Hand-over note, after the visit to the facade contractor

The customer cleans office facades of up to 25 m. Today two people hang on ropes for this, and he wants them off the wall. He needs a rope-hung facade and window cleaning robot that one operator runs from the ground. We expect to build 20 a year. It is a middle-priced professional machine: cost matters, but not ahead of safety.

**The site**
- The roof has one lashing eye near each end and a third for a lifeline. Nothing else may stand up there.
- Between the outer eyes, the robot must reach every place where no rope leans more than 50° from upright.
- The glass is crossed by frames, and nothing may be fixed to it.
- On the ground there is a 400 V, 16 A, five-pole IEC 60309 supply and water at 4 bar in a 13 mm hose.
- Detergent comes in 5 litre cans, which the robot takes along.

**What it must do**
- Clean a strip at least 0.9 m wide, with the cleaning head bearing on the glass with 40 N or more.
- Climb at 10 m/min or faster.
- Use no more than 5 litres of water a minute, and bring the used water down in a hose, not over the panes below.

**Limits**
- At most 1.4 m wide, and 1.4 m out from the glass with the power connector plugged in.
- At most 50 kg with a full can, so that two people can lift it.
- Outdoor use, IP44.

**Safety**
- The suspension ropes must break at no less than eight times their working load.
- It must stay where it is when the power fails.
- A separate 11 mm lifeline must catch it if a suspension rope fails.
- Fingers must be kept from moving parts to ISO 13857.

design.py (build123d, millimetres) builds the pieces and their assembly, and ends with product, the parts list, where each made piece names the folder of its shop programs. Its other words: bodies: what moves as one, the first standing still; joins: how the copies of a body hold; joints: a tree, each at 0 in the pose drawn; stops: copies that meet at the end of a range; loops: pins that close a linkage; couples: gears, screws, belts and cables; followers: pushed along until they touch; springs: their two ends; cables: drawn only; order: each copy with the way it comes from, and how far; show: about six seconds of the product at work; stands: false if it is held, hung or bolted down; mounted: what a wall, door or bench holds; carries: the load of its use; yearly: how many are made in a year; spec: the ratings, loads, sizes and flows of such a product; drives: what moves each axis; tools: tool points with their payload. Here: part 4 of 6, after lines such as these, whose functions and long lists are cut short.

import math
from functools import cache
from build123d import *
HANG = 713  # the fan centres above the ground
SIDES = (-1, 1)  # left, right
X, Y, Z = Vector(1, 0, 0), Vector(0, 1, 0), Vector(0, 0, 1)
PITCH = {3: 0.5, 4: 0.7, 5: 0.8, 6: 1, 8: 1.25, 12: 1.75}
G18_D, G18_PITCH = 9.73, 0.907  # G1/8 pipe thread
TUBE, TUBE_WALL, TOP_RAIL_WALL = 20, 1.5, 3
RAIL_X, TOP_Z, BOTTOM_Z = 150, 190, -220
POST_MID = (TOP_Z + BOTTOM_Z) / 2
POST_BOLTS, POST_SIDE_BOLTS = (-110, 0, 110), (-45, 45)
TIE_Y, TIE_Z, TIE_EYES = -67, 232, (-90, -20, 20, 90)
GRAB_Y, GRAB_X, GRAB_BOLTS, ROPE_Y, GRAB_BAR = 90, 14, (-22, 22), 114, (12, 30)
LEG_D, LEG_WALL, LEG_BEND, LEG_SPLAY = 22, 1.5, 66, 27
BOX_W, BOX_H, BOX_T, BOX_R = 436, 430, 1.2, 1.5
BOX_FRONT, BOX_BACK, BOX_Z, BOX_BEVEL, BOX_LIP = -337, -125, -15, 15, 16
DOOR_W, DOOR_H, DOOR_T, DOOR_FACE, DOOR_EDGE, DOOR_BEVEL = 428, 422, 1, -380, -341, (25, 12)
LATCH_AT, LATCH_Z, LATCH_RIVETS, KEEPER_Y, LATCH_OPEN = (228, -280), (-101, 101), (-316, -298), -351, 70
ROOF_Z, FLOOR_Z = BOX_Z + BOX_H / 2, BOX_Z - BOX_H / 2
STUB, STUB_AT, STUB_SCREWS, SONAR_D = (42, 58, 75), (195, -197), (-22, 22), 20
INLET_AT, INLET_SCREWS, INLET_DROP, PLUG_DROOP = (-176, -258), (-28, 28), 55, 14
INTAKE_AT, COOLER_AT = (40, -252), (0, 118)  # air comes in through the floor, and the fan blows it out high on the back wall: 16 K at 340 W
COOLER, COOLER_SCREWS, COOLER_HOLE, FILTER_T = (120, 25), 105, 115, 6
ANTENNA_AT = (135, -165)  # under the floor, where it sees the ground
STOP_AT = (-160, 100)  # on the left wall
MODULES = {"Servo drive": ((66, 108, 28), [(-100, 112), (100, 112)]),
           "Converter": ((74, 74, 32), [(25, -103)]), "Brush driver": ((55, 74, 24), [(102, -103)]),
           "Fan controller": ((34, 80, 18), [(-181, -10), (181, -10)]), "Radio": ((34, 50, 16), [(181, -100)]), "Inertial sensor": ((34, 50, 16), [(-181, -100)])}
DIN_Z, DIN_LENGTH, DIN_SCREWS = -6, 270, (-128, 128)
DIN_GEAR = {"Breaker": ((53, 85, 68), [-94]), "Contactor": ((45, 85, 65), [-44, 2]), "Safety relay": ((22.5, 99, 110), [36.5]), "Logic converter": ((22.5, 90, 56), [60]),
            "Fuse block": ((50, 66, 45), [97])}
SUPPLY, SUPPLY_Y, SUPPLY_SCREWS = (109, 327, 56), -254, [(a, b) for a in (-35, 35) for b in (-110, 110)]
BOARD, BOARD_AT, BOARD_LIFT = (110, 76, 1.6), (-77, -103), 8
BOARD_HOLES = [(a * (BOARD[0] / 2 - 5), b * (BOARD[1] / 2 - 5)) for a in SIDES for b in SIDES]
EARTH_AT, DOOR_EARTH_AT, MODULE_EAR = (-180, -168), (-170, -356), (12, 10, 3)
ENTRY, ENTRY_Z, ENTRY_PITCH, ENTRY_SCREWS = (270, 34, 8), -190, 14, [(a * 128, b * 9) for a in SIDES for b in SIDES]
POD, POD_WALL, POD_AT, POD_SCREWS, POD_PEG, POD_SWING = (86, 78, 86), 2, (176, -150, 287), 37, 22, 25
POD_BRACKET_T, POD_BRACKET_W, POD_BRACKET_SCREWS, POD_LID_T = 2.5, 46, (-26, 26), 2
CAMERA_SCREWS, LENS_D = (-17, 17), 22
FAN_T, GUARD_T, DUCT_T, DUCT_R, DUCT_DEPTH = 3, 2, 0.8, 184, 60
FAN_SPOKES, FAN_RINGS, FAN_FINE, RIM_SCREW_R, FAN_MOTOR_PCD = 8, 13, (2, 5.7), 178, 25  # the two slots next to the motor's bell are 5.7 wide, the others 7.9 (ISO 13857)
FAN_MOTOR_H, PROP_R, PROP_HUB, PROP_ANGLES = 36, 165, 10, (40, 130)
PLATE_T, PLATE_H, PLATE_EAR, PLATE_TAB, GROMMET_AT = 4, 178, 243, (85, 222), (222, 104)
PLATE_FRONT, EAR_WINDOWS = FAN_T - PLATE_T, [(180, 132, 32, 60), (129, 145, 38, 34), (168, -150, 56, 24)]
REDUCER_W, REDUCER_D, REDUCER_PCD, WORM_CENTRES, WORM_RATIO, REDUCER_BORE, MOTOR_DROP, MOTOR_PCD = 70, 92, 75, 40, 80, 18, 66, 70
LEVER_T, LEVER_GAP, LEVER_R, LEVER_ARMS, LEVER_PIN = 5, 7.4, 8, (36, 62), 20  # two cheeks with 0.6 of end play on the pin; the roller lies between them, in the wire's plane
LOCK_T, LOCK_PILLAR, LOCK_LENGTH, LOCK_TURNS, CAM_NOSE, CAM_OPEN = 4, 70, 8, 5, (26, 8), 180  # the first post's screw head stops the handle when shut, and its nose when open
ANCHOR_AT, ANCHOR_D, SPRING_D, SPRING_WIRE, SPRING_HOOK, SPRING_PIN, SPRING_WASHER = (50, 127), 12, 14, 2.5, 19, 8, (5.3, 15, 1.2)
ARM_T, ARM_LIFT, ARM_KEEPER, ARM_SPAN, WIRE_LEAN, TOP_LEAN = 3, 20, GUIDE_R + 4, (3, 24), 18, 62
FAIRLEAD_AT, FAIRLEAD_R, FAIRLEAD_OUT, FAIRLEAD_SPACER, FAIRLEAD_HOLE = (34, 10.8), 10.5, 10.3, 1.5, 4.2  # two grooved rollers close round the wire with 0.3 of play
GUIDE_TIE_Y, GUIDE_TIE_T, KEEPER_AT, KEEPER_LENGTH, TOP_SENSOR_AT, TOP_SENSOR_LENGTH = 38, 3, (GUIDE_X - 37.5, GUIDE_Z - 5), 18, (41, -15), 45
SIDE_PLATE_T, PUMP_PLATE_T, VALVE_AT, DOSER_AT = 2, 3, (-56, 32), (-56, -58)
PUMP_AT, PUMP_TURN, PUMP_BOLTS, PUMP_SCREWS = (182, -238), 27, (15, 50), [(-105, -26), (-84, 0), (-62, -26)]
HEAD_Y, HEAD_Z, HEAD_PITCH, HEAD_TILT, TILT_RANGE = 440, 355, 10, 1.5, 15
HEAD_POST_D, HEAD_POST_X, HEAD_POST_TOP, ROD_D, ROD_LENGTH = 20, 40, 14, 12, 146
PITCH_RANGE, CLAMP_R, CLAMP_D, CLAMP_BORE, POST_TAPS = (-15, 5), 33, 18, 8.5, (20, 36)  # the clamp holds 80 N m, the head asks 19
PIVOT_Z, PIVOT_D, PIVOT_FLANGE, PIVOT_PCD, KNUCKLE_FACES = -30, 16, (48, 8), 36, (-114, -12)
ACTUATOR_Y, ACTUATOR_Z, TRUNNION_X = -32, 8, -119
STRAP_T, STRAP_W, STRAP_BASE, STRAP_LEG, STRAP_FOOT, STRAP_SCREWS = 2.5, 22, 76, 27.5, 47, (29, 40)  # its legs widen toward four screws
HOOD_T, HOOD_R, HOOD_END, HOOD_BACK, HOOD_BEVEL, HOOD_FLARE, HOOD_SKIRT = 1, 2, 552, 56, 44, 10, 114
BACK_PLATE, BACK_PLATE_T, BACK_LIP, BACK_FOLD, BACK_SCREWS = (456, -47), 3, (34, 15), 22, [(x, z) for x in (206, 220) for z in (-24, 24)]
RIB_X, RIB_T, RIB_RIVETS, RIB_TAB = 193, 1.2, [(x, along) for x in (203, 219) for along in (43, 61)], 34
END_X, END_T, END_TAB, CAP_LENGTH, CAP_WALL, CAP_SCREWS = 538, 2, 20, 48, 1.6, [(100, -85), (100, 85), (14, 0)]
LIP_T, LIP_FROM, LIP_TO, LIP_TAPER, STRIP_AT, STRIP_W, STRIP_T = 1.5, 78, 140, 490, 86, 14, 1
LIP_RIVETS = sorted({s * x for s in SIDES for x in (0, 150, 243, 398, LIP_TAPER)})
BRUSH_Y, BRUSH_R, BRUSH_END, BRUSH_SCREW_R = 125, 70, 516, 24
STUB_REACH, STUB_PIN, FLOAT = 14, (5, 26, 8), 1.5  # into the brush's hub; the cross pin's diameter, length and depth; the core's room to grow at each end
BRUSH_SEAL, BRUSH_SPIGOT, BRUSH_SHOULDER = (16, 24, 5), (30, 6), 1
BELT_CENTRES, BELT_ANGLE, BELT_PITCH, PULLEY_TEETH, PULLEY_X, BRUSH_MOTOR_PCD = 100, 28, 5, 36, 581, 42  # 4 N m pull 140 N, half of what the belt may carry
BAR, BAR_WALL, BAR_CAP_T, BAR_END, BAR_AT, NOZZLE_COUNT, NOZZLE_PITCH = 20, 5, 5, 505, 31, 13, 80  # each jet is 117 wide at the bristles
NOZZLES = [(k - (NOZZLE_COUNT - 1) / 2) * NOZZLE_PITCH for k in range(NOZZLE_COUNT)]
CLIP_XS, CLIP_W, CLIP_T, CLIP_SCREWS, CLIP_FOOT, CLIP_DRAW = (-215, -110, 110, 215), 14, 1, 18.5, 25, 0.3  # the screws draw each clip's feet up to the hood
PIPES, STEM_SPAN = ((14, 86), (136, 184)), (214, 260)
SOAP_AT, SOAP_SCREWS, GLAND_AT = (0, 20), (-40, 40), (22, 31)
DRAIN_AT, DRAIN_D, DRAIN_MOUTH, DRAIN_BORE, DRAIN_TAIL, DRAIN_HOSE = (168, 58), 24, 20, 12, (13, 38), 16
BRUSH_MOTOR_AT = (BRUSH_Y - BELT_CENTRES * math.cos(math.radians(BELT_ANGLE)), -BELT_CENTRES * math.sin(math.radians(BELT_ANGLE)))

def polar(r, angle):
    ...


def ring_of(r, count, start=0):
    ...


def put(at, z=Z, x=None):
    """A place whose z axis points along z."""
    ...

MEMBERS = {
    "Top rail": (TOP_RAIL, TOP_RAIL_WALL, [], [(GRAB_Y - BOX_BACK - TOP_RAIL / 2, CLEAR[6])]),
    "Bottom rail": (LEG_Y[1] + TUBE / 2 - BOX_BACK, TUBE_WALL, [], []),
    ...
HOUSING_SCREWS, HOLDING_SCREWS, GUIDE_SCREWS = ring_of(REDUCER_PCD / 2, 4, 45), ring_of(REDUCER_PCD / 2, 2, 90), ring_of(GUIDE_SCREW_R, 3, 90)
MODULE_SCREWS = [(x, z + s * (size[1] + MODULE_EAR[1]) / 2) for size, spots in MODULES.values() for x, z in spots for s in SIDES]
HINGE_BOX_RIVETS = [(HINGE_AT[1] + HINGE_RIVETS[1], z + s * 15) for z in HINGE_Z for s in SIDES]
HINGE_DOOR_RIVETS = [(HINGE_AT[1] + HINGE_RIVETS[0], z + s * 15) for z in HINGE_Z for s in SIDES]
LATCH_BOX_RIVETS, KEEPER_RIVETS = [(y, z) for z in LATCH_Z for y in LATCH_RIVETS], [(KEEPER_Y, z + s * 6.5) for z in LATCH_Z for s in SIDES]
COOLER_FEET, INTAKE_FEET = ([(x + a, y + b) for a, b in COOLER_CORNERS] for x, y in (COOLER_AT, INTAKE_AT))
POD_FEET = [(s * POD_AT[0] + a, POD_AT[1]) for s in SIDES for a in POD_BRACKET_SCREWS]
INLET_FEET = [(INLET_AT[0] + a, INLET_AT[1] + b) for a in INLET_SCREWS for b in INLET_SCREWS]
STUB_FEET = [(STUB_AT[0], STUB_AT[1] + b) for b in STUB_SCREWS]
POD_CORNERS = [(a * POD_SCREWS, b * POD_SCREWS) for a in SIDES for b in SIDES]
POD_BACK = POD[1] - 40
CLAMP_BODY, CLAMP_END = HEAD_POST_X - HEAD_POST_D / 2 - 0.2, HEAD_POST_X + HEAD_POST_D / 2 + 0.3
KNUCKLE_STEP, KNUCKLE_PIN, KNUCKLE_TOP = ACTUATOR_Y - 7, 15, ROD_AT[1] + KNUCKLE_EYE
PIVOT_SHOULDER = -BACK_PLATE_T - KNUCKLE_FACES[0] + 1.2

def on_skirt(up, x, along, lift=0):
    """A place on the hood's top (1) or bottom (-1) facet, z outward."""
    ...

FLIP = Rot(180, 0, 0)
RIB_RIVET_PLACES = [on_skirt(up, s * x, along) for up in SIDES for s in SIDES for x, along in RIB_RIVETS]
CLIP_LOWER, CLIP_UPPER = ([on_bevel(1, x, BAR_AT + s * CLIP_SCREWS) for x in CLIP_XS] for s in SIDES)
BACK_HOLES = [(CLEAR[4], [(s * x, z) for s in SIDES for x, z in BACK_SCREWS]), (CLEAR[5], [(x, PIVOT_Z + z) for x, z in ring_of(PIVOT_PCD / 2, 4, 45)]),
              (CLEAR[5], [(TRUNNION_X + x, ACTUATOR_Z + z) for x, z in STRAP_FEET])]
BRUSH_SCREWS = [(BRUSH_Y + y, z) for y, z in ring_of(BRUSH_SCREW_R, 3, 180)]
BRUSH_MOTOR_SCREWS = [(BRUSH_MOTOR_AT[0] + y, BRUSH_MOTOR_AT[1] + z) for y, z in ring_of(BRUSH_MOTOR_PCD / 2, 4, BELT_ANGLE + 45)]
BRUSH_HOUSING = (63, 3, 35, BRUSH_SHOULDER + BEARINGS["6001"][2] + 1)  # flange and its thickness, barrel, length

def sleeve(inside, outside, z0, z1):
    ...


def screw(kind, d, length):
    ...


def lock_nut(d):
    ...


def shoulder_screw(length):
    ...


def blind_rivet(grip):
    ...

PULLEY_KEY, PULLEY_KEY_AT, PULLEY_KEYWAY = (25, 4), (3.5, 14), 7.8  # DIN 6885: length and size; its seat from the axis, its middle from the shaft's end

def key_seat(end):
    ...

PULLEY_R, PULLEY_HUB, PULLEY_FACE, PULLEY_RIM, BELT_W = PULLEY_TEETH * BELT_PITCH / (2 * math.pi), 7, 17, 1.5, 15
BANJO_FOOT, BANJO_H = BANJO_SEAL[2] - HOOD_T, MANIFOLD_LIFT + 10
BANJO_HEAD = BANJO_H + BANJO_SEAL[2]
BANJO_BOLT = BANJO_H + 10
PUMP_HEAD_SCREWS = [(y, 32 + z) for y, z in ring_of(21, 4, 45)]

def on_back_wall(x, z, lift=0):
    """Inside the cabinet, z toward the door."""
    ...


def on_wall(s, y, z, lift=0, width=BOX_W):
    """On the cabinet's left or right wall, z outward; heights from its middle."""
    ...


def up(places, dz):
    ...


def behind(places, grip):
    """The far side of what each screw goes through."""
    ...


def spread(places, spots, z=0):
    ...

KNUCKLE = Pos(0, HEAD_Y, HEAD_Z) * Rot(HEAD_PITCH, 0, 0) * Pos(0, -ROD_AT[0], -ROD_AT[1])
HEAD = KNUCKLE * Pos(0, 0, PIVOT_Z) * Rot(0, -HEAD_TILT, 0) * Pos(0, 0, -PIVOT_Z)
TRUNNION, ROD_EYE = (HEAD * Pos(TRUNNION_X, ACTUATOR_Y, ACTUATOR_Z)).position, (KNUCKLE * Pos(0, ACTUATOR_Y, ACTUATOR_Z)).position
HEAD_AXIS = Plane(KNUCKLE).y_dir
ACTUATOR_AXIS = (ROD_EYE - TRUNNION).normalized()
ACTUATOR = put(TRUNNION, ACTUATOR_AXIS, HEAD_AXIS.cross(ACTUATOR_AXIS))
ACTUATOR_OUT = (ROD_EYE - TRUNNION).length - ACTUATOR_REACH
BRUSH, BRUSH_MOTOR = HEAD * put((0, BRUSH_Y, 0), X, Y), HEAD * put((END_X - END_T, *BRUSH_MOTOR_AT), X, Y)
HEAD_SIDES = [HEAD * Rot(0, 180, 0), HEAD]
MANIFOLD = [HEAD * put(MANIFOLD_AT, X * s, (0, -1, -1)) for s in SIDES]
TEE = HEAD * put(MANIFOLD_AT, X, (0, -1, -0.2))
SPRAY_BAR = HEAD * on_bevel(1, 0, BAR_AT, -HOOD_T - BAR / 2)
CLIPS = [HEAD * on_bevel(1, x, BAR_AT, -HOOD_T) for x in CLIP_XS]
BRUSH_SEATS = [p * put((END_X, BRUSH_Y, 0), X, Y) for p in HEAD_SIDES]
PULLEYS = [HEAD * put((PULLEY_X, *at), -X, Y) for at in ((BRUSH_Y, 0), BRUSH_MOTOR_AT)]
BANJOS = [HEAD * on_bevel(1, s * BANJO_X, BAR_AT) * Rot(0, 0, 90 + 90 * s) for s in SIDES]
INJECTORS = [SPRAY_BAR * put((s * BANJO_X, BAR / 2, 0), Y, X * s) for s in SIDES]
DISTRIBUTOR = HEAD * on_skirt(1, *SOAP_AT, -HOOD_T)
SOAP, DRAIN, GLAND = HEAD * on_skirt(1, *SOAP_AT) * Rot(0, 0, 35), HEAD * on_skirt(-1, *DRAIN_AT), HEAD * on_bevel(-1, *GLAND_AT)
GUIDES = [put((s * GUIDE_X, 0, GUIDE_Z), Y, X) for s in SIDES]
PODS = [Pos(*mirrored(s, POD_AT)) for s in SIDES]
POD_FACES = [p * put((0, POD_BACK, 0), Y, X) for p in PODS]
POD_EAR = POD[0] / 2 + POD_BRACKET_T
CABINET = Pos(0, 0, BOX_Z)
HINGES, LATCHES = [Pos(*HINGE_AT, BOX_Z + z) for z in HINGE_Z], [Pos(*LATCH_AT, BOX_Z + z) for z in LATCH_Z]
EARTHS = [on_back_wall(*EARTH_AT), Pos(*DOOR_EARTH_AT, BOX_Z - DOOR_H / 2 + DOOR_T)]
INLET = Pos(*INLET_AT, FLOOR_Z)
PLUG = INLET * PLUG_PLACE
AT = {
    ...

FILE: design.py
    "Door top": [CABINET * Pos(0, 0, DOOR_H / 2 - DOOR_T)], "Door bottom": [CABINET * Pos(0, 0, -DOOR_H / 2)],
    "Door gasket": [Pos(0, BOX_FRONT, BOX_Z)],
    "Cabinet bolt": [on_back_wall(s * RAIL_X, POST_MID + z) for s in SIDES for z in POST_BOLTS],
    "Hinge leaf": HINGES, "Door leaf": HINGES, "Latch base": LATCHES, "Latch lever": LATCHES,
    "Latch keeper": [Pos(DOOR_W / 2, KEEPER_Y, BOX_Z + z) for z in LATCH_Z],
    "Wall rivet": [on_wall(s, y, z, 3) for s, spots in ((-1, HINGE_BOX_RIVETS), (1, LATCH_BOX_RIVETS)) for y, z in spots],
    "Door rivet": [on_wall(s, y, z, 3, DOOR_W) for s, spots in ((-1, HINGE_DOOR_RIVETS), (1, KEEPER_RIVETS)) for y, z in spots],
    **{name: [on_back_wall(*at) for at in spots] for name, (_, spots) in MODULES.items()},
    "Module nut": [put((x, BOX_BACK, z), Y) for x, z in MODULE_SCREWS],
    "Module screw": [on_back_wall(x, z, MODULE_EAR[2]) for x, z in MODULE_SCREWS],
    "Mounting rail": [on_back_wall(0, DIN_Z)],
    "Rail screw": [on_back_wall(x, DIN_Z, 1) for x in DIN_SCREWS],
    **{name: [on_back_wall(x, DIN_Z) for x in xs] for name, (_, xs) in DIN_GEAR.items()},
    "Power supply": [put((BOX_T - BOX_W / 2, SUPPLY_Y, BOX_Z), X, Y)],
    "Supply screw": [on_wall(-1, SUPPLY_Y + a, b) for a, b in SUPPLY_SCREWS],
    "Board standoff": spread([on_back_wall(*BOARD_AT, -BOX_T)], BOARD_HOLES),
    "Controller board": [on_back_wall(*BOARD_AT, BOARD_LIFT - BOX_T)],
    "Board screw": spread([on_back_wall(*BOARD_AT, BOARD_LIFT - BOX_T)], BOARD_HOLES, BOARD[2]),
    **{name: [put((0, BOX_BACK, ENTRY_Z), Y, X)] for name in ("Entry plate", "Entry cover")},
    "Entry screw": [on_back_wall(x, ENTRY_Z + z) for x, z in ENTRY_SCREWS],
    "Earth stud": behind(EARTHS[:1], BOX_T) + behind(EARTHS[1:], DOOR_T), "Earth washer": EARTHS,
    "Earth lug": [EARTHS[0] * Pos(0, 0, 0.6 + 0.8 * k) * Rot(0, 0, turn) for k, turn in enumerate((-45, 0, 45))] + up(EARTHS[1:], 0.6),  # inlet, supply, door; on the door
    "Earth nut": up(EARTHS[:1], 3) + up(EARTHS[1:], 1.4),
    "Air filter": [Pos(*INTAKE_AT, FLOOR_Z), on_back_wall(*COOLER_AT, -BOX_T)],
    "Intake screw": [Pos(*p, FLOOR_Z - FILTER_T) * FLIP for p in INTAKE_FEET],
    "Cooling fan": [on_back_wall(*COOLER_AT)],
    "Cooling fan screw": [put((x, BOX_BACK + FILTER_T, z), Y) for x, z in COOLER_FEET],
    "Antenna": [Pos(*ANTENNA_AT, FLOOR_Z) * FLIP],
    "Stop button": [on_wall(-1, STOP_AT[0], STOP_AT[1] - BOX_Z)],
    "Power inlet": [INLET],

    "Inlet screw": [Pos(*p, FLOOR_Z + BOX_T) for p in INLET_FEET],
    "Connector body": [PLUG], "Connector collar": [PLUG], "Connector gland": [PLUG], "Connector lid": [PLUG * Rot(0, 0, -55)],
    "Sensor stub": [Pos(*STUB_AT, FLOOR_Z)], "Sensor grommet": [Pos(*STUB_AT, FLOOR_Z)],
    "Stub screw": [Pos(*p, FLOOR_Z + BOX_T) for p in STUB_FEET],
    "Ground sensor": [Pos(*STUB_AT, FLOOR_Z - STUB[2]) * FLIP],
    "Camera bracket": PODS, "Camera housing": PODS,
    "Bracket screw": [Pos(*p, ROOF_Z + POD_BRACKET_T) for p in POD_FEET],
    "Pivot insert": [p * put((e * POD[0] / 2, 0, 0), X * e) for p in PODS for e in SIDES],
    "Thumb screw": [p * put((s * POD_EAR, 0, 0), X * s) for s, p in zip(SIDES, PODS)],
    "Wave washer": [p * put((-s * POD_EAR, 0, 0), -X * s) for s, p in zip(SIDES, PODS)],
    "Swing stop": [p * put((s * (POD_EAR + 0.3), 0, -POD_PEG), X * s) for s, p in zip(SIDES, PODS)],
    "Camera lid": [p * Pos(0, POD_BACK, 0) for p in PODS],
    "Camera": POD_FACES,
    "Camera screw": spread(POD_FACES, [(a, 0) for a in CAMERA_SCREWS], POD_LID_T),
    "Lid screw": spread(POD_FACES, POD_CORNERS, POD_LID_T),

    "Head post": [Pos(s * HEAD_POST_X, HEAD_Y, TOP_Z + TUBE / 2) for s in SIDES],
    "Post washer": [Pos(s * HEAD_POST_X, HEAD_Y, TOP_Z - TUBE / 2) * FLIP for s in SIDES],
    "Cross rod": [put((0, HEAD_Y, HEAD_Z), X, Z)],
    "Rod cap": [put((s * ROD_LENGTH / 2, HEAD_Y, HEAD_Z), X * s) for s in SIDES],
    "Rod screw": [Pos(s * HEAD_POST_X, HEAD_Y, HEAD_Z + HEAD_POST_TOP) for s in SIDES],
    "Clamp sleeve": [put((0, HEAD_Y, HEAD_Z - CLAMP_R), X * s) for s in SIDES],
    "Clamp bolt": [put((-CLAMP_END, HEAD_Y, HEAD_Z - CLAMP_R), -X)],
    "Knuckle": [KNUCKLE],
    "Pivot bush": [KNUCKLE * put((0, y, PIVOT_Z), Y * s) for s, y in zip(SIDES, KNUCKLE_FACES)],
    "Actuator pin": [KNUCKLE * put((0, KNUCKLE_STEP - KNUCKLE_PIN, ACTUATOR_Z), Y)],
    "Head pivot": [HEAD * put((0, -BACK_PLATE_T, PIVOT_Z), -Y, X)],
    "Pivot washer": [HEAD * put((0, -BACK_PLATE_T - PIVOT_SHOULDER, PIVOT_Z), -Y, X)],
    "Flange screw": [HEAD * put((x, HOOD_T, z), Y) for x, z in BACK_HOLES[1][1]],
    "Actuator case": [ACTUATOR], "Actuator collar": [ACTUATOR], "Actuator motor": [ACTUATOR], "Actuator rod": [ACTUATOR * Pos(0, 0, ACTUATOR_OUT)],
    "Actuator strap": [HEAD * Pos(TRUNNION_X, -BACK_PLATE_T, ACTUATOR_Z)],
    "Strap screw": [HEAD * put((x, -BACK_PLATE_T - STRAP_T, z), -Y) for x, z in BACK_HOLES[2][1]],
    "Hood": [HEAD], "Back plate": [HEAD],
    "Hood rib": [p * Pos(RIB_X, 0, 0) for p in HEAD_SIDES],
    "Rib nut": [p * put((x, HOOD_T + RIB_T, z), Y) for p in HEAD_SIDES for x, z in BACK_SCREWS],
    "Back plate screw": [p * put((x, -BACK_PLATE_T, z), -Y) for p in HEAD_SIDES for x, z in BACK_SCREWS],
    "Rib rivet": [HEAD * p for p in RIB_RIVET_PLACES],
    "Idle end plate": [HEAD * Pos(END_T / 2 - END_X, 0, 0)], "Drive end plate": [HEAD * Pos(END_X - END_T / 2, 0, 0)],
    "End nut": [p * put((END_X - END_T, *at), -X) for p in HEAD_SIDES for at in BRUSH_SCREWS + CAP_SCREWS],
    "End cap": [p * put((END_X, 0, 0), X, -Z) for p in HEAD_SIDES],
    "Cap screw": [p * put((END_X + CAP_LENGTH, *at), X) for p in HEAD_SIDES for at in CAP_SCREWS],
    "Splash lip": [HEAD * on_skirt(1, 0, 0, LIP_T / 2)],
    "Clamp strip": [HEAD * on_skirt(1, 0, STRIP_AT, LIP_T)],
    "Lip rivet": [HEAD * on_skirt(1, x, STRIP_AT, LIP_T + STRIP_T) for x in LIP_RIVETS],
    "Brush": [BRUSH], "Brush housing": BRUSH_SEATS, "Brush seal": up(BRUSH_SEATS, 0.5 - BRUSH_SPIGOT[1]),
    "Brush bearing outer": up(BRUSH_SEATS, BRUSH_SHOULDER),
    "Idle stub": [BRUSH * FLIP], "Drive stub": [BRUSH], "Stub pin": [BRUSH * put((0, -STUB_PIN[1] / 2, s * (BRUSH_END - STUB_PIN[2])), Y) for s in SIDES],
    "Brush housing screw": spread(BRUSH_SEATS, ring_of(BRUSH_SCREW_R, 3, 180), BRUSH_HOUSING[1]),
    "Brush motor": [BRUSH_MOTOR], "Brush motor shaft": [BRUSH_MOTOR],
    "Brush motor screw": [HEAD * put((END_X, *at), X) for at in BRUSH_MOTOR_SCREWS],
    "Pulley": PULLEYS,
    "Pulley key": [p * FLIP * key_seat(0) for p in PULLEYS],
    "Pulley screw": [p * put((PULLEY_KEY_AT[0] + PULLEY_KEY[1] + 6, 0, PULLEY_HUB / 2), X) for p in PULLEYS],
    "Belt": [HEAD * put((PULLEY_X - PULLEY_HUB - PULLEY_RIM - PULLEY_FACE / 2, *BRUSH_MOTOR_AT), X, (0, *polar(1, BELT_ANGLE)))],
    "Spray bar": [SPRAY_BAR],
    "Bar clip": CLIPS, "Clip nut": behind(spread(CLIPS, [(0, s * CLIP_SCREWS) for s in SIDES]), CLIP_DRAW + CLIP_T),
    "Clip screw": [HEAD * p for p in CLIP_UPPER], "Fold screw": [HEAD * p for p in up(CLIP_LOWER, BACK_PLATE_T)],
    "Spray bar cap": [SPRAY_BAR * put((s * BAR_END, 0, 0), X * s) for s in SIDES],
    "Nozzle": [SPRAY_BAR * Pos(x, 0, -BAR / 2) * FLIP for x in NOZZLES],
    "Manifold tee": [TEE],
    "Long pipe": up(MANIFOLD, PIPES[0][0]), "Short pipe": up(MANIFOLD, PIPES[1][0]), "Stem tube": up(MANIFOLD, STEM_SPAN[0]),
    "Check valve": MANIFOLD, "Pipe adaptor": MANIFOLD,
    "Tee collet": up(MANIFOLD, 30), "Valve collet": behind(MANIFOLD, 16 - PIPES[0][1]) + up(MANIFOLD, PIPES[1][0] + 16), "Adaptor collet": behind(MANIFOLD, 16 - PIPES[1][1]),
    "Banjo": BANJOS, "Banjo seal": up(BANJOS, -HOOD_T) + up(BANJOS, BANJO_H), "Banjo bolt": up(BANJOS, BANJO_HEAD),
    "Detergent elbow": [SOAP], "Distributor": [DISTRIBUTOR], "Distributor washer": spread([DISTRIBUTOR], [(x, 0) for x in SOAP_SCREWS], HOOD_T), "Injector": INJECTORS,
    "Drain fitting": [DRAIN], "Drain nut": [DRAIN], "Drain clip": up([DRAIN], DRAIN_TAIL[1] - 10), "Gland": [GLAND], "Bulkhead nut": behind([GLAND], HOOD_T),
}
AT |= {name.replace("outer", "inner"): places for name, places in AT.items() if name.endswith("outer")}
SLEEVED = [(f"{name}-{k + 1}", place * hole) for name in ("Post", "Leg cross", "Tie cross") for k, place in enumerate(AT[name])
           for hole in [put((x, -TUBE / 2, 0), Y) for x, _ in MEMBERS[name][2]] + [put((x, 0, -TUBE / 2)) for x, _ in MEMBERS[name][3]]]
AT |= {
    "Frame sleeve": [place for _, place in SLEEVED], "Bow sleeve": behind(AT["Leg bolt"], TUBE), "Tail screw": up(AT["Tail washer"], 2), "Pivot screw": up(AT["Wave washer"], 0.5),
    "Leg nut": behind(AT["Leg bolt"], TUBE + LEG_D), "Eye nut": behind(AT["Eye bolt"], TUBE), "Tie bar nut": behind(AT["Tie bar"], 2 * TIE_EYES[-1] + 7),
    "Plate nut": behind(AT["Plate bolt"], PLATE_T + TUBE), "Shaft screw": up(AT["Shaft washer"], 2), "Pillar screw": behind(AT["Pillar"] + AT["Spring anchor"] + AT["Tail pillar"], PLATE_T),
    "Lock foot screw": behind(AT["Lock pillar"], PLATE_T), "Lock plate screw": up(AT["Lock pillar"], LOCK_PILLAR + LOCK_T),
    "Grab nut": behind(AT["Grab bolt"], TUBE + GRAB_BAR[1]), "Post screw": up(AT["Post washer"], 1.6), "Distributor screw": up(AT["Distributor washer"], 1.2),
    "Sensor screw": behind(spread(GUIDES, GUIDE_SCREWS), 4 - PLATE_FRONT), "Side nut": behind(AT["Side bolt"], SIDE_PLATE_T + TUBE), "Pump nut": behind(AT["Pump bolt"], TUBE + PUMP_PLATE_T),
    "Cabinet nut": behind(AT["Cabinet bolt"], BOX_T + TUBE), "Rail nut": behind(AT["Rail screw"], 1 + BOX_T), "Cooling fan nut": behind(AT["Cooling fan screw"], FILTER_T + BOX_T + COOLER[1]),
    "Intake nut": behind(AT["Intake screw"], FILTER_T + BOX_T), "Clamp nut": behind(AT["Clamp bolt"], 2 * CLAMP_END),
    "Antenna nut": behind(AT["Antenna"], BOX_T), "Stop button nut": behind(AT["Stop button"], BOX_T), "Bracket nut": behind(AT["Bracket screw"], POD_BRACKET_T + BOX_T),
    "Pivot nut": up(AT["Pivot washer"], 2.5), "Strap nut": behind(AT["Strap screw"], STRAP_T + BACK_PLATE_T + HOOD_T),
}

# Screws in tapped holes are set with medium threadlocker (the cams' lock screws have a nylon patch), pipe threads with sealant; all others have lock nuts or clinch nuts.
SCREWS = {
    "Leg bolt": ("ISO4762", 6, 50), "Tie bar": ("ISO4762", 8, 200), "Grab screw": ("ISO4762", 8, 30), "Grab bolt": ("ISO4762", 6, 60), "Plate bolt": ("ISO7380", 6, 35), "Hoist motor screw": ("ISO4762", 5, 16),
    "Housing screw": ("ISO4762", 6, 20), "Shaft screw": ("ISO7380", 6, 14), "Pillar screw": ("ISO4762", 6, 16), "Lever screw": ("ISO4762", 5, 25), "Tail screw": ("ISO7380", 6, 20),
    "Holding screw": ("ISO4762", 4, 8), "Switch screw": ("ISO7380", 4, 8), "Fairlead screw": ("ISO4762", 4, 16), "Keeper screw": ("ISO4762", 4, 60),
    "Cover screw": ("ISO4762", 4, 60), "Arm screw": ("ISO4762", 5, 12), "Sensor screw": ("ISO7380", 4, 14), "Saddle screw": ("ISO7380", 5, 25), "Rim screw": ("ISO7380", 4, 12),
    "Guard screw": ("ISO7380", 4, 10), "Fan motor screw": ("ISO4762", 3, 8), "Side bolt": ("ISO7380", 6, 30), "Side screw": ("ISO7380", 4, 8), "Pump screw": ("ISO7380", 4, 10),
    "Pump head screw": ("ISO4762", 4, 60), "Pump bolt": ("ISO7380", 6, 35), "Cabinet bolt": ("ISO7380", 6, 30), "Module screw": ("ISO7380", 4, 8), "Rail screw": ("ISO7380", 4, 10), "Supply screw": ("ISO7380", 4, 8),
    "Board screw": ("ISO7380", 3, 8), "Entry screw": ("ISO7380", 4, 8), "Cooling fan screw": ("ISO7380", 4, 40), "Intake screw": ("ISO7380", 4, 16), "Inlet screw": ("ISO7380", 4, 10), "Bracket screw": ("ISO7380", 4, 12),
    "Pivot screw": ("ISO7380", 5, 10), "Camera screw": ("ISO7380", 3, 8), "Post screw": ("ISO4762", 8, 35), "Rod screw": ("ISO4762", 5, 35), "Clamp bolt": ("ISO4762", 8, 110),
    "Flange screw": ("ISO7380", 5, 10), "Strap screw": ("ISO7380", 5, 14), "Back plate screw": ("ISO7380", 4, 10), "Cap screw": ("ISO4762", 4, 55), "Brush housing screw": ("ISO7380", 4, 10),
    "Brush motor screw": ("ISO7380", 5, 10), "Earth stud": ("ISO7380", 5, 12), "Distributor screw": ("ISO7380", 4, 10), "Clip screw": ("ISO7380", 4, 6), "Fold screw": ("ISO7380", 4, 10),
    "Spring screw": ("ISO4762", 5, 45), "Lock screw": ("ISO4762", 5, LOCK_LENGTH), "Lock plate screw": ("ISO4762", 4, 12), "Lock foot screw": ("ISO4762", 4, 12),
}
LOCK_NUTS = {"Leg nut": 6, "Eye nut": 6, "Tie bar nut": 8, "Plate nut": 6, "Propeller nut": 6, "Side nut": 6, "Pump nut": 6, "Cabinet nut": 6, "Rail nut": 4, "Cooling fan nut": 4, "Bracket nut": 4,
             "Pivot nut": 12, "Strap nut": 5, "Earth nut": 5, "Intake nut": 4, "Clamp nut": 8, "Grab nut": 6, "Lever nut": 5, "Spring nut": 5, "Fairlead nut": 4}
RIVETS = {"Wall rivet": 3 + BOX_T, "Door rivet": 3 + DOOR_T, "Rib rivet": HOOD_T + RIB_T, "Lip rivet": HOOD_T + LIP_T + STRIP_T}
SHOULDERS = {"Lever pin": LEVER_PIN, "Cam axle": 40}
BEARING_USES = {"Sheave bearing": "6004", "Roller bearing": "625", "Guide bearing": "6900", "Fairlead bearing": "624", "Brush bearing": "6001"}
# bore, outside, length
SPACERS = {"Roller spacer": (5.2, 8, LEVER_GAP / 2 - 2.5), "Spring post": (5.2, SPRING_PIN, LEVER_GAP), "Arm spacer": (10.1, 13, ARM_LIFT - 3), "Fairlead spacer": (4.1, 6.5, FAIRLEAD_SPACER),
           "Tie spacer": (4.3, 8, GUIDE_TIE_Y - FAN_T), "Wire keeper": (4.3, 8, KEEPER_LENGTH)}


def placed(name, piece=None):
    """Every copy of a piece; screws, nuts, rivets and spacers come from their tables."""
    if name in SPACERS:
        piece = sleeve(*SPACERS[name][:2], 0, SPACERS[name][2])
    elif piece is None:
        piece = screw(*SCREWS[name]) if name in SCREWS else lock_nut(LOCK_NUTS[name]) if name in LOCK_NUTS else blind_rivet(RIVETS[name]) if name in RIVETS else shoulder_screw(SHOULDERS[name])
    return [Pos(0, 0, HANG) * place * piece for place in AT[name]]


# ---------------------------------------------------------------- what each piece is

TURQUOISE, BLACK, GREY = "#45d0e6 paint", "black paint", "#b9bfcb paint"
BOX_AL, SHEET_AL, BAR_AL, STAINLESS = "aluminium 6063-T6", "aluminium 5052-H32", "aluminium 6061-T6", "stainless steel 304"
# Sheet metal that is too long for the tumbler is brushed on both faces while flat, which breaks its cut edges 0.2 to 0.5
MADE = [
    (BOX_AL, BLACK, "Top rail, Bottom rail, Post, Brace, Leg cross, Tie cross, Head cross, Leg bow, Skid, Frame sleeve, Bow sleeve"),
    (BOX_AL, "black anodised aluminium", "Spar"),
    (SHEET_AL, BLACK, "Hoist plate, Fan plate, Fan guard, Fan duct, Camera bracket, Side plate, Pump plate, Actuator strap, Clamp strip, Guide tie"),
    (SHEET_AL, TURQUOISE, "Cabinet shell, Cabinet roof, Cabinet floor, Door, Door top, Door bottom, Camera lid"),
    (SHEET_AL, GREY, "Hood, Idle end plate, Drive end plate"),
    (SHEET_AL, "#8d939f paint", "Back plate"),
    (SHEET_AL, "aluminium", "Hood rib, Bar clip, Left guide arm, Right guide arm"),
    (BAR_AL, "black anodised aluminium", "Saddle, Grab cross"),
    (BAR_AL, "aluminium", "Sheave housing, Guide housing, Guide pulley, Brush housing, Head post, Knuckle, Pinch lever, Pillar, Tail pillar, Release cam, Cam handle, Spring anchor, Lock plate"),
    ("stainless steel 303", "stainless steel", "Sheave shaft, Guide shaft, Cross rod, Clamp sleeve, Idle stub, Drive stub"),
    (STAINLESS, "stainless steel", "Pinch spring, Stem tube"),
    ("stainless steel 420", "stainless steel", "Sheave, Pinch roller, Fairlead roller, Left tail guide, Right tail guide, Head pivot"),
    ("PVC", "white plastic", "Long pipe, Short pipe"),
    ("PVC", "dark grey plastic", "Spray bar, Spray bar cap"),
    ("ASA", "#45d0e6 plastic", "Camera housing, Sensor stub"),
    ("ASA", "black plastic", "End cap, Left sheave cover, Right sheave cover"),
    ("rubber EPDM", "black rubber", "Splash lip"),
    ("foam", "black foam", "Door gasket"),
    ("FR4", "green plastic", "Controller board"),
]


def thread(d, start, end, male=False, pitch=None):
    return {"male": male, "d": d, "pitch": pitch or PITCH[d], "from": list(start), "to": list(end)}


def taps(d, spots, z0, z1):
    return [thread(d, (*p, z0), (*p, z1)) for p in spots]


def stud(d, z0, z1, pitch=None):
    return [thread(d, (0, 0, z0), (0, 0, z1), True, pitch)]


def bought(name, material, finish, grams, threads=(), **more):
    return {"bought": name, "material": material, "finish": finish, "grams": grams, **({"threads": list(threads)} if threads else {}), **more}


def unit(name, *parts):
    """One bought unit in several pieces: piece, material, finish, grams, threads."""
    return {piece: bought(name, *rest) for piece, *rest in parts}


def cased(piece, name, finish, grams):
    return {piece: bought(name, "aluminium", finish, grams)}


AXIS = [(0, 0)]
PIECES = {name: {"folder": name.lower().replace(" ", "_"), "material": material, "finish": finish} for material, finish, names in MADE for name in names.split(", ")}
PIECES["Splash lip"]["flexible"] = True
PIECES |= {name: {"bought": f"{kind} M{d}x{length}", "finish": "stainless steel"} for name, (kind, d, length) in SCREWS.items()}
PIECES |= {name: {"bought": f"ISO10511 M{d}", "finish": "stainless steel"} for name, d in LOCK_NUTS.items()}
PIECES |= {name: bought(f"blind rivet 4 x {'8, dome, aluminium, grip 3 to 5' if grip > 3 else '6, dome, aluminium, grip 1 to 3'}, closed end", "aluminium", "aluminium", 0.7, set=True) for name, grip in RIVETS.items()}
PIECES |= {name: bought(f"shoulder screw 8 x {length}, M6, ISO 7379, stainless", STAINLESS, "stainless steel", 7 + 0.4 * length, stud(6, 0, -11)) for name, length in SHOULDERS.items()}
PIECES |= {f"{name} {ring}": {"bought": f"BEARING {size}", "material": "stainless steel 440C", "finish": "stainless steel"} for name, size in BEARING_USES.items() for ring in ("outer", "inner")}
PIECES |= {name: bought(f"spacer sleeve {d} x {outside} x {length:g}, stainless", STAINLESS, "stainless steel", round(0.0062 * (outside ** 2 - d ** 2) * length, 1)) for name, (d, outside, length) in SPACERS.items()}
PIECES |= {name: {"bought": standard} for name, standard in (
    ("Rib nut", "CLINCH M4"), ("Clip nut", "CLINCH M4"), ("End nut", "CLINCH M4"), ("Module nut", "CLINCH M4"), ("Board standoff", "STANDOFF M3x8"), ("Pivot insert", "INSERT M5x8"), ("Stub screw", "TAPPING 2.9x9.5"), ("Lid screw", "TAPPING 2.9x9.5"),
    ("Swing stop", "TAPPING 2.9x13"), ("Actuator pin", "ISO2338 8x30"), ("Pivot washer", "ISO7089 M12"), ("Pulley screw", "ISO4026 M4x6"), ("Post washer", "ISO7089 M8"),
    ("Cam pin", "ISO2338 4x12"), ("Top sensor nut", "ISO4035 M8x1"), ("Lock sensor nut", "ISO4035 M8x1"), ("Wave washer", "DIN137 M5"), ("Bulkhead nut", "ISO4035 M12x1.5"), ("Antenna nut", "ISO4035 M12x1.5"))}
PIECES |= {
    "Gland": {"bought": "GLAND M12", "finish": "black plastic"},
    "Rod cap": bought("round end cap for 12 mm rod", "polyethylene", "black plastic", 0.6),
    "Rail plug": bought("tube end plug for tube 20 x 20 x 2.5-3", "polyethylene", "black plastic", 1.8),
    "Bottom plug": bought("tube end plug for tube 20 x 20 x 1-2", "polyethylene", "black plastic", 1.8),
    "Skid cap": bought("domed tube end plug for tube dia. 22 x 1-2", "polyethylene", "black plastic", 2.5),
    "Eye bolt": bought("eye bolt M6 x 30 with collar, stainless", STAINLESS, "stainless steel", 32, stud(6, -14, -30)),
    "Rope grab": bought("bolt-on energy-absorbing fall-arrest rope grab for 10.5 to 11 mm rope, slips at 2 kN", "aluminium and stainless steel", "aluminium", 260, taps(8, [(x, 0) for x in GRAB_BOLTS], 0, 20)),
    "Grommet": bought("rubber grommet for a 16 mm hole, 16 x 9, 4 mm panel", "rubber", "black rubber", 3, flexible=True),
    **unit("worm reducer 80:1, 35 N m, 70 N m peak, centres 40, finned, 18 mm hollow shaft with lip seals, for a 60 mm servo flange",
           ("Reducer case", "aluminium", "aluminium", 1150, [t for s in SIDES for t in taps(6, HOUSING_SCREWS, s * REDUCER_W / 2, s * (REDUCER_W / 2 - 12))]
            + [thread(5, (a - WORM_CENTRES, -MOTOR_DROP, b), (a - WORM_CENTRES, 10 - MOTOR_DROP, b)) for a, b in ring_of(MOTOR_PCD / 2, 4, 45)]),
           ("Reducer wheel", "bronze and steel", "bronze", 600), ("Reducer worm", "steel", "bright steel", 200)),
    **unit("brushless servo motor 48 V 400 W, 1.27 N m at 3000 rpm, 60 flange, with 24 V spring-applied brake and 17 bit multi-turn absolute encoder, IP65",
           ("Hoist stator", "aluminium and steel", BLACK, 800), ("Hoist rotor", "steel", "bright steel", 330), ("Hoist brake", "steel", BLACK, 300), ("Hoist encoder", "plastic", "black plastic", 70)),
    "Sheave key": bought("parallel key DIN6885 A 6 x 6 x 16, steel C45", "steel C45", "bright steel", 4.2),
    "Reducer key": bought("parallel key DIN6885 A 6 x 6 x 32, steel C45", "steel C45", "bright steel", 8.6),
    **{name: bought("shaft end washer 6.4 x 26 x 2, stainless", STAINLESS, "stainless steel", 8) for name in ("Shaft washer", "Tail washer")},
    "Lever bush": bought("flanged plain bush 8 x 10 x 5.5, flange 15, plastic", "filled pa6 with solid lubricant", "dark grey plastic", 0.4),
    **unit("limit switch with roller plunger, 3 N, positive opening, 24 V, IP67",
           ("Slack switch", "PA6-GF30", "black plastic", 24), ("Slack plunger", STAINLESS, "stainless steel", 14), ("Slack roller", "stainless steel 420", "stainless steel", 10)),
    **{name: bought("inductive proximity sensor M8 x 1 x 45, 24 V, 2 mm on all metals, IP67", STAINLESS, "stainless steel", 14, stud(8, 0, TOP_SENSOR_LENGTH, 1)) for name in ("Top sensor", "Lock sensor")},
    "Lock pillar": bought("hexagon standoff M4 x 70, female-female, 8 across flats, aluminium", "aluminium", "black anodised aluminium", 8.5, taps(4, AXIS, 0, LOCK_PILLAR)),
    "Spring washer": bought("large or penny washer M5, 15 x 1.2, stainless", STAINLESS, "stainless steel", 1.5),
    **unit("sealed 14 bit magnetic angle encoder 5 V with magnet screw", ("Angle sensor", "plastic", "black plastic", 20), ("Angle magnet", STAINLESS, "stainless steel", 7, stud(5, 0, -8))),
    "Duct grommet": bought("rubber grommet for a 10 mm hole, 10 x 7, 1 mm panel", "rubber", "black rubber", 0.65, flexible=True),
    "Fan pillar": bought("hexagon standoff M4 x 60, female-female, 7 across flats, aluminium", "aluminium", "black anodised aluminium", 5.5, taps(4, AXIS, 0, DUCT_DEPTH)),
    **unit("brushless outrunner motor 4120, 48 V, 230 KV, 900 W, sealed ball bearings, shaft M6",
           ("Fan stator", "steel and copper", BLACK, 180, taps(3, ring_of(FAN_MOTOR_PCD / 2, 4), 0, 6)), ("Fan bell", "aluminium and steel", BLACK, 110, stud(6, FAN_MOTOR_H + 6, FAN_MOTOR_H + 19))),
    "Left propeller": bought("two-blade propeller 330 x 203 (13 x 8), left hand, bore 6", "carbon composite", "#3a3a3e plastic", 24),
    "Right propeller": bought("two-blade propeller 330 x 203 (13 x 8), right hand, bore 6", "carbon composite", "#3a3a3e plastic", 24),
    **unit("solenoid water valve 24 V 6 W, normally closed, 12 mm push-in ports",
           ("Valve body", "PA6-GF30", "black plastic", 70, taps(4, [(0, -16), (0, 16)], 0, 8)), ("Valve coil", "copper and plastic", "#2f7fd6 plastic", 110)),
    "Dosing pump": bought("solenoid metering pump 24 V 16 W, 100 ml/min at 10 bar", "plastic", "#2f7fd6 plastic", 200, taps(4, [(0, -16), (0, 16)], 0, 8)),
    **unit("diaphragm water pump 24 V 60 W, 5 l/min, 8 bar, with strainer and pressure switch", ("Pump motor", "steel", BLACK, 440, taps(4, PUMP_SCREWS, 0, 8) + [thread(4, (-30, *p), (-42, *p)) for p in PUMP_HEAD_SCREWS]),
           ("Pump head", "PP", "#2f7fd6 plastic", 160)),
    **unit("5 litre can of window detergent, a third full", ("Can", "HDPE", "clear", 190), ("Can cap", "PP", "#9fd4f0 plastic", 8), ("Detergent", "detergent", "#39b7ee plastic", 1700)),
    "Can cord": bought("polypropylene cord 5 mm", "cord", "#5aa9ec plastic", 7, flexible=True),
    **unit("surface hinge 50 x 52, glass-filled nylon, 180 degrees", ("Hinge leaf", "PA6-GF30", "black plastic", 16), ("Door leaf", "PA6-GF30", "black plastic", 14)),
    **unit("draw latch 90 x 35 with keeper, nylon", ("Latch base", "PA6-GF30", "black plastic", 10), ("Latch lever", "PA6-GF30", "black plastic", 18), ("Latch keeper", "PA6-GF30", "black plastic", 5)),
    **cased("Servo drive", "servo drive 48 V, 10 A, 13 A peak, CAN, with 24 V logic input, braking resistor, safe torque off, safe brake output and keyed plug-in terminals", BLACK, 180),
    **cased("Converter", "DC converter 48 V to 24 V, 25 A", "aluminium", 300),
    **cased("Brush driver", "brushless motor driver 24 V 15 A, CAN, with keyed plug-in terminals", BLACK, 90),
    **cased("Fan controller", "brushless speed controller 48 V 40 A, CAN, with keyed plug-in terminals", BLACK, 70),
    **cased("Radio", "radio link 24 V 4 W: safety receiver with two stop contacts, CAN, a video transmitter and an SMA socket", "dark grey plastic", 35),
    "Antenna": bought("puck antenna 2.4 and 5.8 GHz, IP67, M12 stud, with coaxial lead and SMA plug", "ABS", "black plastic", 35, stud(12, 0, -11, 1.5)),
    **cased("Inertial sensor", "inertial sensor 5 V, six axes, CAN", "orange plastic", 25),
    "Mounting rail": bought("mounting rail EN 60715, 35 x 7.5 x 270, aluminium", "aluminium", "aluminium", 35),
    "Breaker": bought("circuit breaker 400 V 10 A, three poles, for rail", "plastic", "light grey plastic", 290),
    "Contactor": bought("DC contactor 48 V 100 A, coil 24 V, for rail", "plastic", "light grey plastic", 230),
    "Safety relay": bought("two-channel safety relay 24 V, for rail", "plastic", "yellow plastic", 150),
    "Logic converter": bought("DC converter 48 V to 24 V, 2.5 A, with fuse, for rail", "plastic", "dark grey plastic", 130),
    "Fuse block": bought("fuse block 58 V 100 A, six ways, with 0 V bar and earth terminal, for rail", "plastic", "dark grey plastic", 90),
    "Power supply": bought("enclosed power supply 400 V three-phase to 48 V 83 A, 4 kW, 105 A for 5 s, with fans", "steel and aluminium", "zinc steel", 2400, taps(4, SUPPLY_SCREWS, 0, 8)),
    **unit("split cable entry frame for 17 leads with plugs, with grommets and strain relief, IP65",
           *[(name, "TPE", "black plastic", 33, taps(4, [p for p in ENTRY_SCREWS if s * p[1] > 0], 0, ENTRY[2])) for name, s in (("Entry plate", 1), ("Entry cover", -1))]),
    "Earth washer": bought("serrated lock washer 5.3 x 10, DIN 6798 A, stainless", STAINLESS, "stainless steel", 0.3),
    "Earth lug": bought("crimp ring terminal M5 for 2.5 mm2 earth wire", "copper", "tin", 1.5),
    "Air filter": bought("louvred filter grille with mat, for a 120 mm opening, IP54", "plastic", "black plastic", 38),
    "Cooling fan": bought("fan 120 x 25, 24 V 5 W, 135 m3/h, IP55", "plastic", "black plastic", 172),
    **unit("emergency stop button 22 mm, two normally closed contacts 24 V, IP65",
           ("Stop button", "plastic", "red plastic", 45, stud(22, 0, -12, 1.5)), ("Stop button nut", "plastic", "black plastic", 3, [thread(22, (0, 0, 0), (0, 0, 5), pitch=1.5)])),
    "Power inlet": bought("angled inlet IEC 60309, 400 V 16 A, five poles, IP44", "PA6", "#aeb2b6 plastic", 210, taps(4, [(a, b) for a in INLET_SCREWS for b in INLET_SCREWS], 0, -10)),
    **unit("connector IEC 60309, 400 V 16 A, five poles, IP44, with cord grip", ("Connector body", "PA6", "#d4283c plastic", 150), ("Connector collar", "PA6", "#e8e4e0 plastic", 25),
           ("Connector gland", "PA6", "black plastic", 15), ("Connector lid", "PA6", "#d8d4cf plastic", 20)),
    "Sensor grommet": bought("rubber grommet for a 12 mm hole, 12 x 6, 1.2 mm panel", "rubber", "black rubber", 1, flexible=True),
    "Ground sensor": bought("ultrasonic distance sensor 5 V, sealed, 20 mm", "plastic", "black plastic", 12),
    "Thumb screw": bought("knurled thumb screw M5 x 10", "PA6 and steel", "black plastic", 7, stud(5, 0, -10)),
    "Camera": bought("sealed camera module 5 V 1 W, wide angle", "aluminium", BLACK, 60, taps(3, [(a, 0) for a in CAMERA_SCREWS], 0, -7)),
    "Pivot bush": bought("flanged plain bush 16 x 18 x 17, flange 24, plastic", "filled pa6 with solid lubricant", "dark grey plastic", 1.6),
    **unit("in-line electric linear actuator 24 V, 400 N, 5 mm/s, stroke 25, self-locking lead screw, 2 kN static, end switches and feedback, trunnion mount",
           ("Actuator case", "aluminium", "#9aa0ab paint", 330), ("Actuator collar", "aluminium", BLACK, 40), ("Actuator motor", "steel", "black plastic", 160), ("Actuator rod", STAINLESS, "stainless steel", 70)),
    "Brush": bought("roller brush 140 x 1032, nylon bristles on a plastic core, hubs with slotted 16 mm sockets", "nylon", "#e9edf2 plastic", 1290),
    "Stub pin": {"bought": "ISO2338 5x26", "material": STAINLESS, "finish": "stainless steel"},
    **unit("brushless planetary gear motor 24 V 150 W, 10:1, 300 rpm, 4 N m, IP67",
           ("Brush motor", "steel", BLACK, 870, taps(5, ring_of(BRUSH_MOTOR_PCD / 2, 4, BELT_ANGLE + 45), 0, -10)), ("Brush motor shaft", "steel", "bright steel", 80)),
    "Brush seal": bought("rotary shaft seal 16 x 24 x 5, type A, nbr, stainless spring", "rubber NBR", "black rubber", 3),
    "Pulley": bought("timing pulley HTD 5M, 36 teeth, 15 mm belt, bore 12, keyway", "aluminium", "aluminium", 130, [thread(4, (PULLEY_KEYWAY, 0, PULLEY_HUB / 2), (14, 0, PULLEY_HUB / 2))]),
    "Pulley key": bought("parallel key DIN6885 A 4 x 4 x 25, stainless", STAINLESS, "stainless steel", 3),
    "Belt": bought("timing belt round-tooth 5 mm, 15 wide, endless, 380 long, 76 teeth", "rubber", "black rubber", 20, flexible=True),
    "Nozzle": bought("wide flat-fan nozzle G1/8 with a tip that turns to align, 130 degrees, 0.3 l/min at 3 bar", "acetal", "orange plastic", 2, stud(G18_D, 0, -6, G18_PITCH)),
    **unit("push-fit tee 15 x 12 x 15, with collets", ("Manifold tee", "acetal", "white plastic", 26), ("Tee collet", "acetal", "#3f9c8c plastic", 2)),
    **unit("push-fit pressure regulator 15 with check valve, set to 3 bar, inlet to 10 bar, with collets", ("Check valve", "acetal", "white plastic", 50), ("Valve collet", "acetal", "#3f9c8c plastic", 2)),
    **unit("push-fit reducing coupling 15 x 10, with collet", ("Pipe adaptor", "acetal", "white plastic", 28), ("Adaptor collet", "acetal", "#3f9c8c plastic", 2)),
    "Banjo seal": bought("bonded seal G 1/8, 10.37 x 15.88 x 2.03, stainless with a nitrile lip", STAINLESS, "stainless steel", 1.3),
    **unit("banjo elbow G1/8, 10 mm push-in", ("Banjo", "brass", "chrome", 45), ("Banjo bolt", "brass", "chrome", 16, stud(G18_D, 8 - BANJO_BOLT, -BANJO_BOLT, G18_PITCH))),
    "Detergent elbow": bought("swivel elbow G1/8 for 6 mm tube, acetal, for liquids to 10 bar", "acetal", "black plastic", 8, stud(G18_D, 0, -7, G18_PITCH)),
    "Distributor": bought("push-in distributor block, inlet G1/8, two outlets for 4 mm tube, 10 bar, with M4 inserts", "acetal", "black plastic", 34,
                          [thread(G18_D, (0, 0, 0), (0, 0, -8), pitch=G18_PITCH), *taps(4, [(x, 0) for x in SOAP_SCREWS], 0, -10)]),
    "Distributor washer": bought("large or penny washer M4, 16 x 1.2, stainless", STAINLESS, "stainless steel", 1.8),
    "Injector": bought("injection elbow M5 with non-return valve and 0.4 mm restrictor, 4 mm tube, 10 bar", "stainless steel 316", "stainless steel", 8, stud(5, 0, -5)),
    **unit("flush funnel skin fitting M24 x 1.5 for 13 mm hose, with nut", ("Drain fitting", "PP", "white plastic", 5, stud(DRAIN_D, -HOOD_T, DRAIN_TAIL[0], 1.5)),
           ("Drain nut", "PP", "white plastic", 3, [thread(DRAIN_D, (0, 0, 0), (0, 0, 8), pitch=1.5)])),
    "Hose coupling": bought("hose coupling, push-in to barbed tail, brass", "brass", "brass", 45),
    **{name: bought(f"worm-drive hose clip {size}, 9 wide, stainless", STAINLESS, "stainless steel", 10) for name, size in (("Drain clip", "10 to 16"), ("Supply clip", "12 to 22"))},
}


# ---------------------------------------------------------------- bodies, joints and the order of assembly

HANDS = ("left", "right")


def copies(names):
    return [f"{name}-{k + 1}" for name in names.split(", ") for k in range(len(AT[name]))]


def some(name, *numbers):
    return [f"{name}-{k}" for k in numbers]


def half(names, k):
    """The copies that belong to the left (0) or right (1) side: the first or second half of each piece's."""
    return [f"{name}-{k * len(AT[name]) // 2 + n + 1}" for name in names.split(", ") for n in range(len(AT[name]) // 2)]


def handed(name, k):
    return copies(f"{HANDS[k].capitalize()} {name}")


def numbers(v):
    return [round(c, 8) for c in Vector(v)]


def spot(at):
    """A point, or a place's origin, above the ground."""
    return numbers((at.position if isinstance(at, Location) else Vector(at)) + Z * HANG)


def way(place, own=Z):
    return (place * Pos(own)).position - place.position


def hinge(name, on, place, axis=None, **more):
    return {"name": name, "type": "hinge", "on": on, "moves": name, "at": spot(place), "axis": numbers(axis or way(place)), **more}


def joined(first, second, how):
    """Each copy of one piece with the copy of the other that stands in the same part of its list."""
    a, b = copies(first), copies(second)
    return [[a[k * len(a) // max(len(a), len(b))], b[k * len(b) // max(len(a), len(b))], how] for k in range(max(len(a), len(b)))]

def bring(which, direction, travel, *onward):
    """A step along one straight way, or round the corners that lie further out."""
    if onward:
        return {"put": which, "path": [numbers(move) for move in (Vector(direction) * travel, *onward)]}
    return {"put": which, "from": numbers(direction), "travel": travel}


def fit(names, travel, own=Z, only=None):
    """Steps in which copies come in along an axis of their own; those that come the same way share a step."""
    steps = {}
    for copy in only or copies(names):
        name, k = copy.rsplit("-", 1)
        steps.setdefault(tuple(numbers(way(AT[name][int(k) - 1], own))), []).append(copy)
    return [bring(which, direction, travel) for direction, which in steps.items()]


def fasten(names, k=None):
    """Screws, nuts and rivets, each along its own axis; with k, those of one side."""
    return [step for name in names.split(", ") for step in fit(name, SCREWS[name][2] + 2 if name in SCREWS else 22, only=None if k is None else half(name, k))]


def reach_in(name):
    """Fasteners in the cabinet's corners, which come in through the door and past its lips."""
    return [{"put": [copy], "path": [numbers(way(at) * 25), [-0.2 * at.position.X, 0, 0], [0, -240, 0]]} for copy, at in zip(copies(name), AT[name])]


def one_by_one(*stack):
    return [step for copy in stack for step in fit("", 16, only=[copy])]


def bearing(name, number, direction, travel=40):
    return bring([f"{name} {ring}-{number}" for ring in ("outer", "inner")], direction, travel)


def group(name, steps, *way_in):
    return [{"group": name, "steps": steps}, bring([f"@{name}"], *way_in)]


HOOD_PARTS = ("Hood, Back plate, Hood rib, Rib nut, Back plate screw, Rib rivet, Idle end plate, Drive end plate, End nut, End cap, Cap screw, Splash lip, Clamp strip, Lip rivet, Head pivot, "
              "Pivot washer, Pivot nut, Flange screw, Actuator strap, Strap screw, Strap nut, Brush housing, Brush seal, Brush bearing outer, Brush housing screw, Brush motor, Brush motor screw, Belt, "
              "Bar clip, Clip nut, Clip screw, Fold screw, Banjo seal, "
              "Spray bar, Spray bar cap, Injector, Nozzle, Manifold tee, Long pipe, Short pipe, Stem tube, Check valve, Pipe adaptor, Tee collet, Valve collet, Adaptor collet, Banjo, Banjo bolt, "
              "Detergent elbow, Distributor, Distributor washer, Distributor screw, Drain fitting, Drain nut, Drain clip, Gland, Bulkhead nut")
DOOR_EARTH = ["Earth stud-2", "Earth washer-2", "Earth lug-4", "Earth nut-2"]
TILT_ARM = ACTUATOR_Z - PIVOT_Z
BODIES = {
    "frame": copies("Hoist plate"),
    "head pitch": copies("Knuckle, Pivot bush, Actuator pin"),
    "head tilt": copies(HOOD_PARTS),
    "actuator swing": copies("Actuator case, Actuator collar, Actuator motor"),
    "actuator stroke": copies("Actuator rod"),
    "brush": copies("Brush, Idle stub, Drive stub, Stub pin, Brush bearing inner") + half("Pulley, Pulley key, Pulley screw", 0),
    "brush motor": copies("Brush motor shaft") + half("Pulley, Pulley key, Pulley screw", 1),
    "door": copies("Door, Door top, Door bottom, Door leaf, Latch keeper, Door rivet") + DOOR_EARTH,
    "lower latch": ["Latch lever-1"], "upper latch": ["Latch lever-2"],
}
JOINTS = [
    hinge("head pitch", "frame", (0, HEAD_Y, HEAD_Z), X, range=list(PITCH_RANGE), holds_by=["Knuckle-1", "Clamp sleeve-1"]),
    hinge("head tilt", "head pitch", KNUCKLE * Pos(0, 0, PIVOT_Z), HEAD_AXIS, range=[HEAD_TILT - TILT_RANGE, HEAD_TILT + TILT_RANGE]),
    hinge("actuator swing", "head tilt", TRUNNION, HEAD_AXIS),
    {"name": "actuator stroke", "type": "slide", "on": "actuator swing", "moves": "actuator stroke", "at": spot(ROD_EYE), "axis": numbers(ACTUATOR_AXIS),
     "range": [round(s * TILT_ARM * math.sin(math.radians(TILT_RANGE)) - ACTUATOR_OUT, 1) for s in SIDES]},
    hinge("brush", "head tilt", BRUSH), hinge("brush motor", "head tilt", BRUSH_MOTOR),  # it sweeps up the glass, so that its drag holds the head down against the fans' couple
    hinge("lower latch", "frame", LATCHES[0], range=[0, LATCH_OPEN], holds_by=["Latch lever-1", "Latch keeper-1"]),
    hinge("upper latch", "frame", LATCHES[1], range=[0, LATCH_OPEN], holds_by=["Latch lever-2", "Latch keeper-2"]),
    hinge("door", "frame", HINGES[0], -Z, range=[0, 180], holds_by="hand", after={"lower latch": LATCH_OPEN, "upper latch": LATCH_OPEN}),
]
STOPS = [{"joint": f"{name} latch", "at": LATCH_OPEN, "between": [f"Latch lever-{k + 1}", "Cabinet shell-1"]} for k, name in enumerate(("lower", "upper"))]
STOPS += [{"joint": "head pitch", "at": end, "between": ["Knuckle-1", "Clamp bolt-1"]} for end in PITCH_RANGE]
STOPS += [{"joint": "door", "at": 180, "between": ["Door leaf-1", "Hinge leaf-1"]}]
COUPLES = [{"follows": "brush motor", "drive": "brush", "between": ["Pulley-2", "Pulley-1"], "belt": "Belt-1"}]
DRIVES = [{"joint": "actuator stroke", "by": ["Actuator case-1", "Actuator rod-1"], "rated": 400, "peak": 500, "speed": 5, "brake": True},
          {"joint": "brush", "by": ["Brush motor-1", "Brush motor shaft-1"], "rated": 4, "peak": 8, "speed": 1800}]
SPRINGS, FOLLOWERS = [], []
HOIST_TORQUE = 35
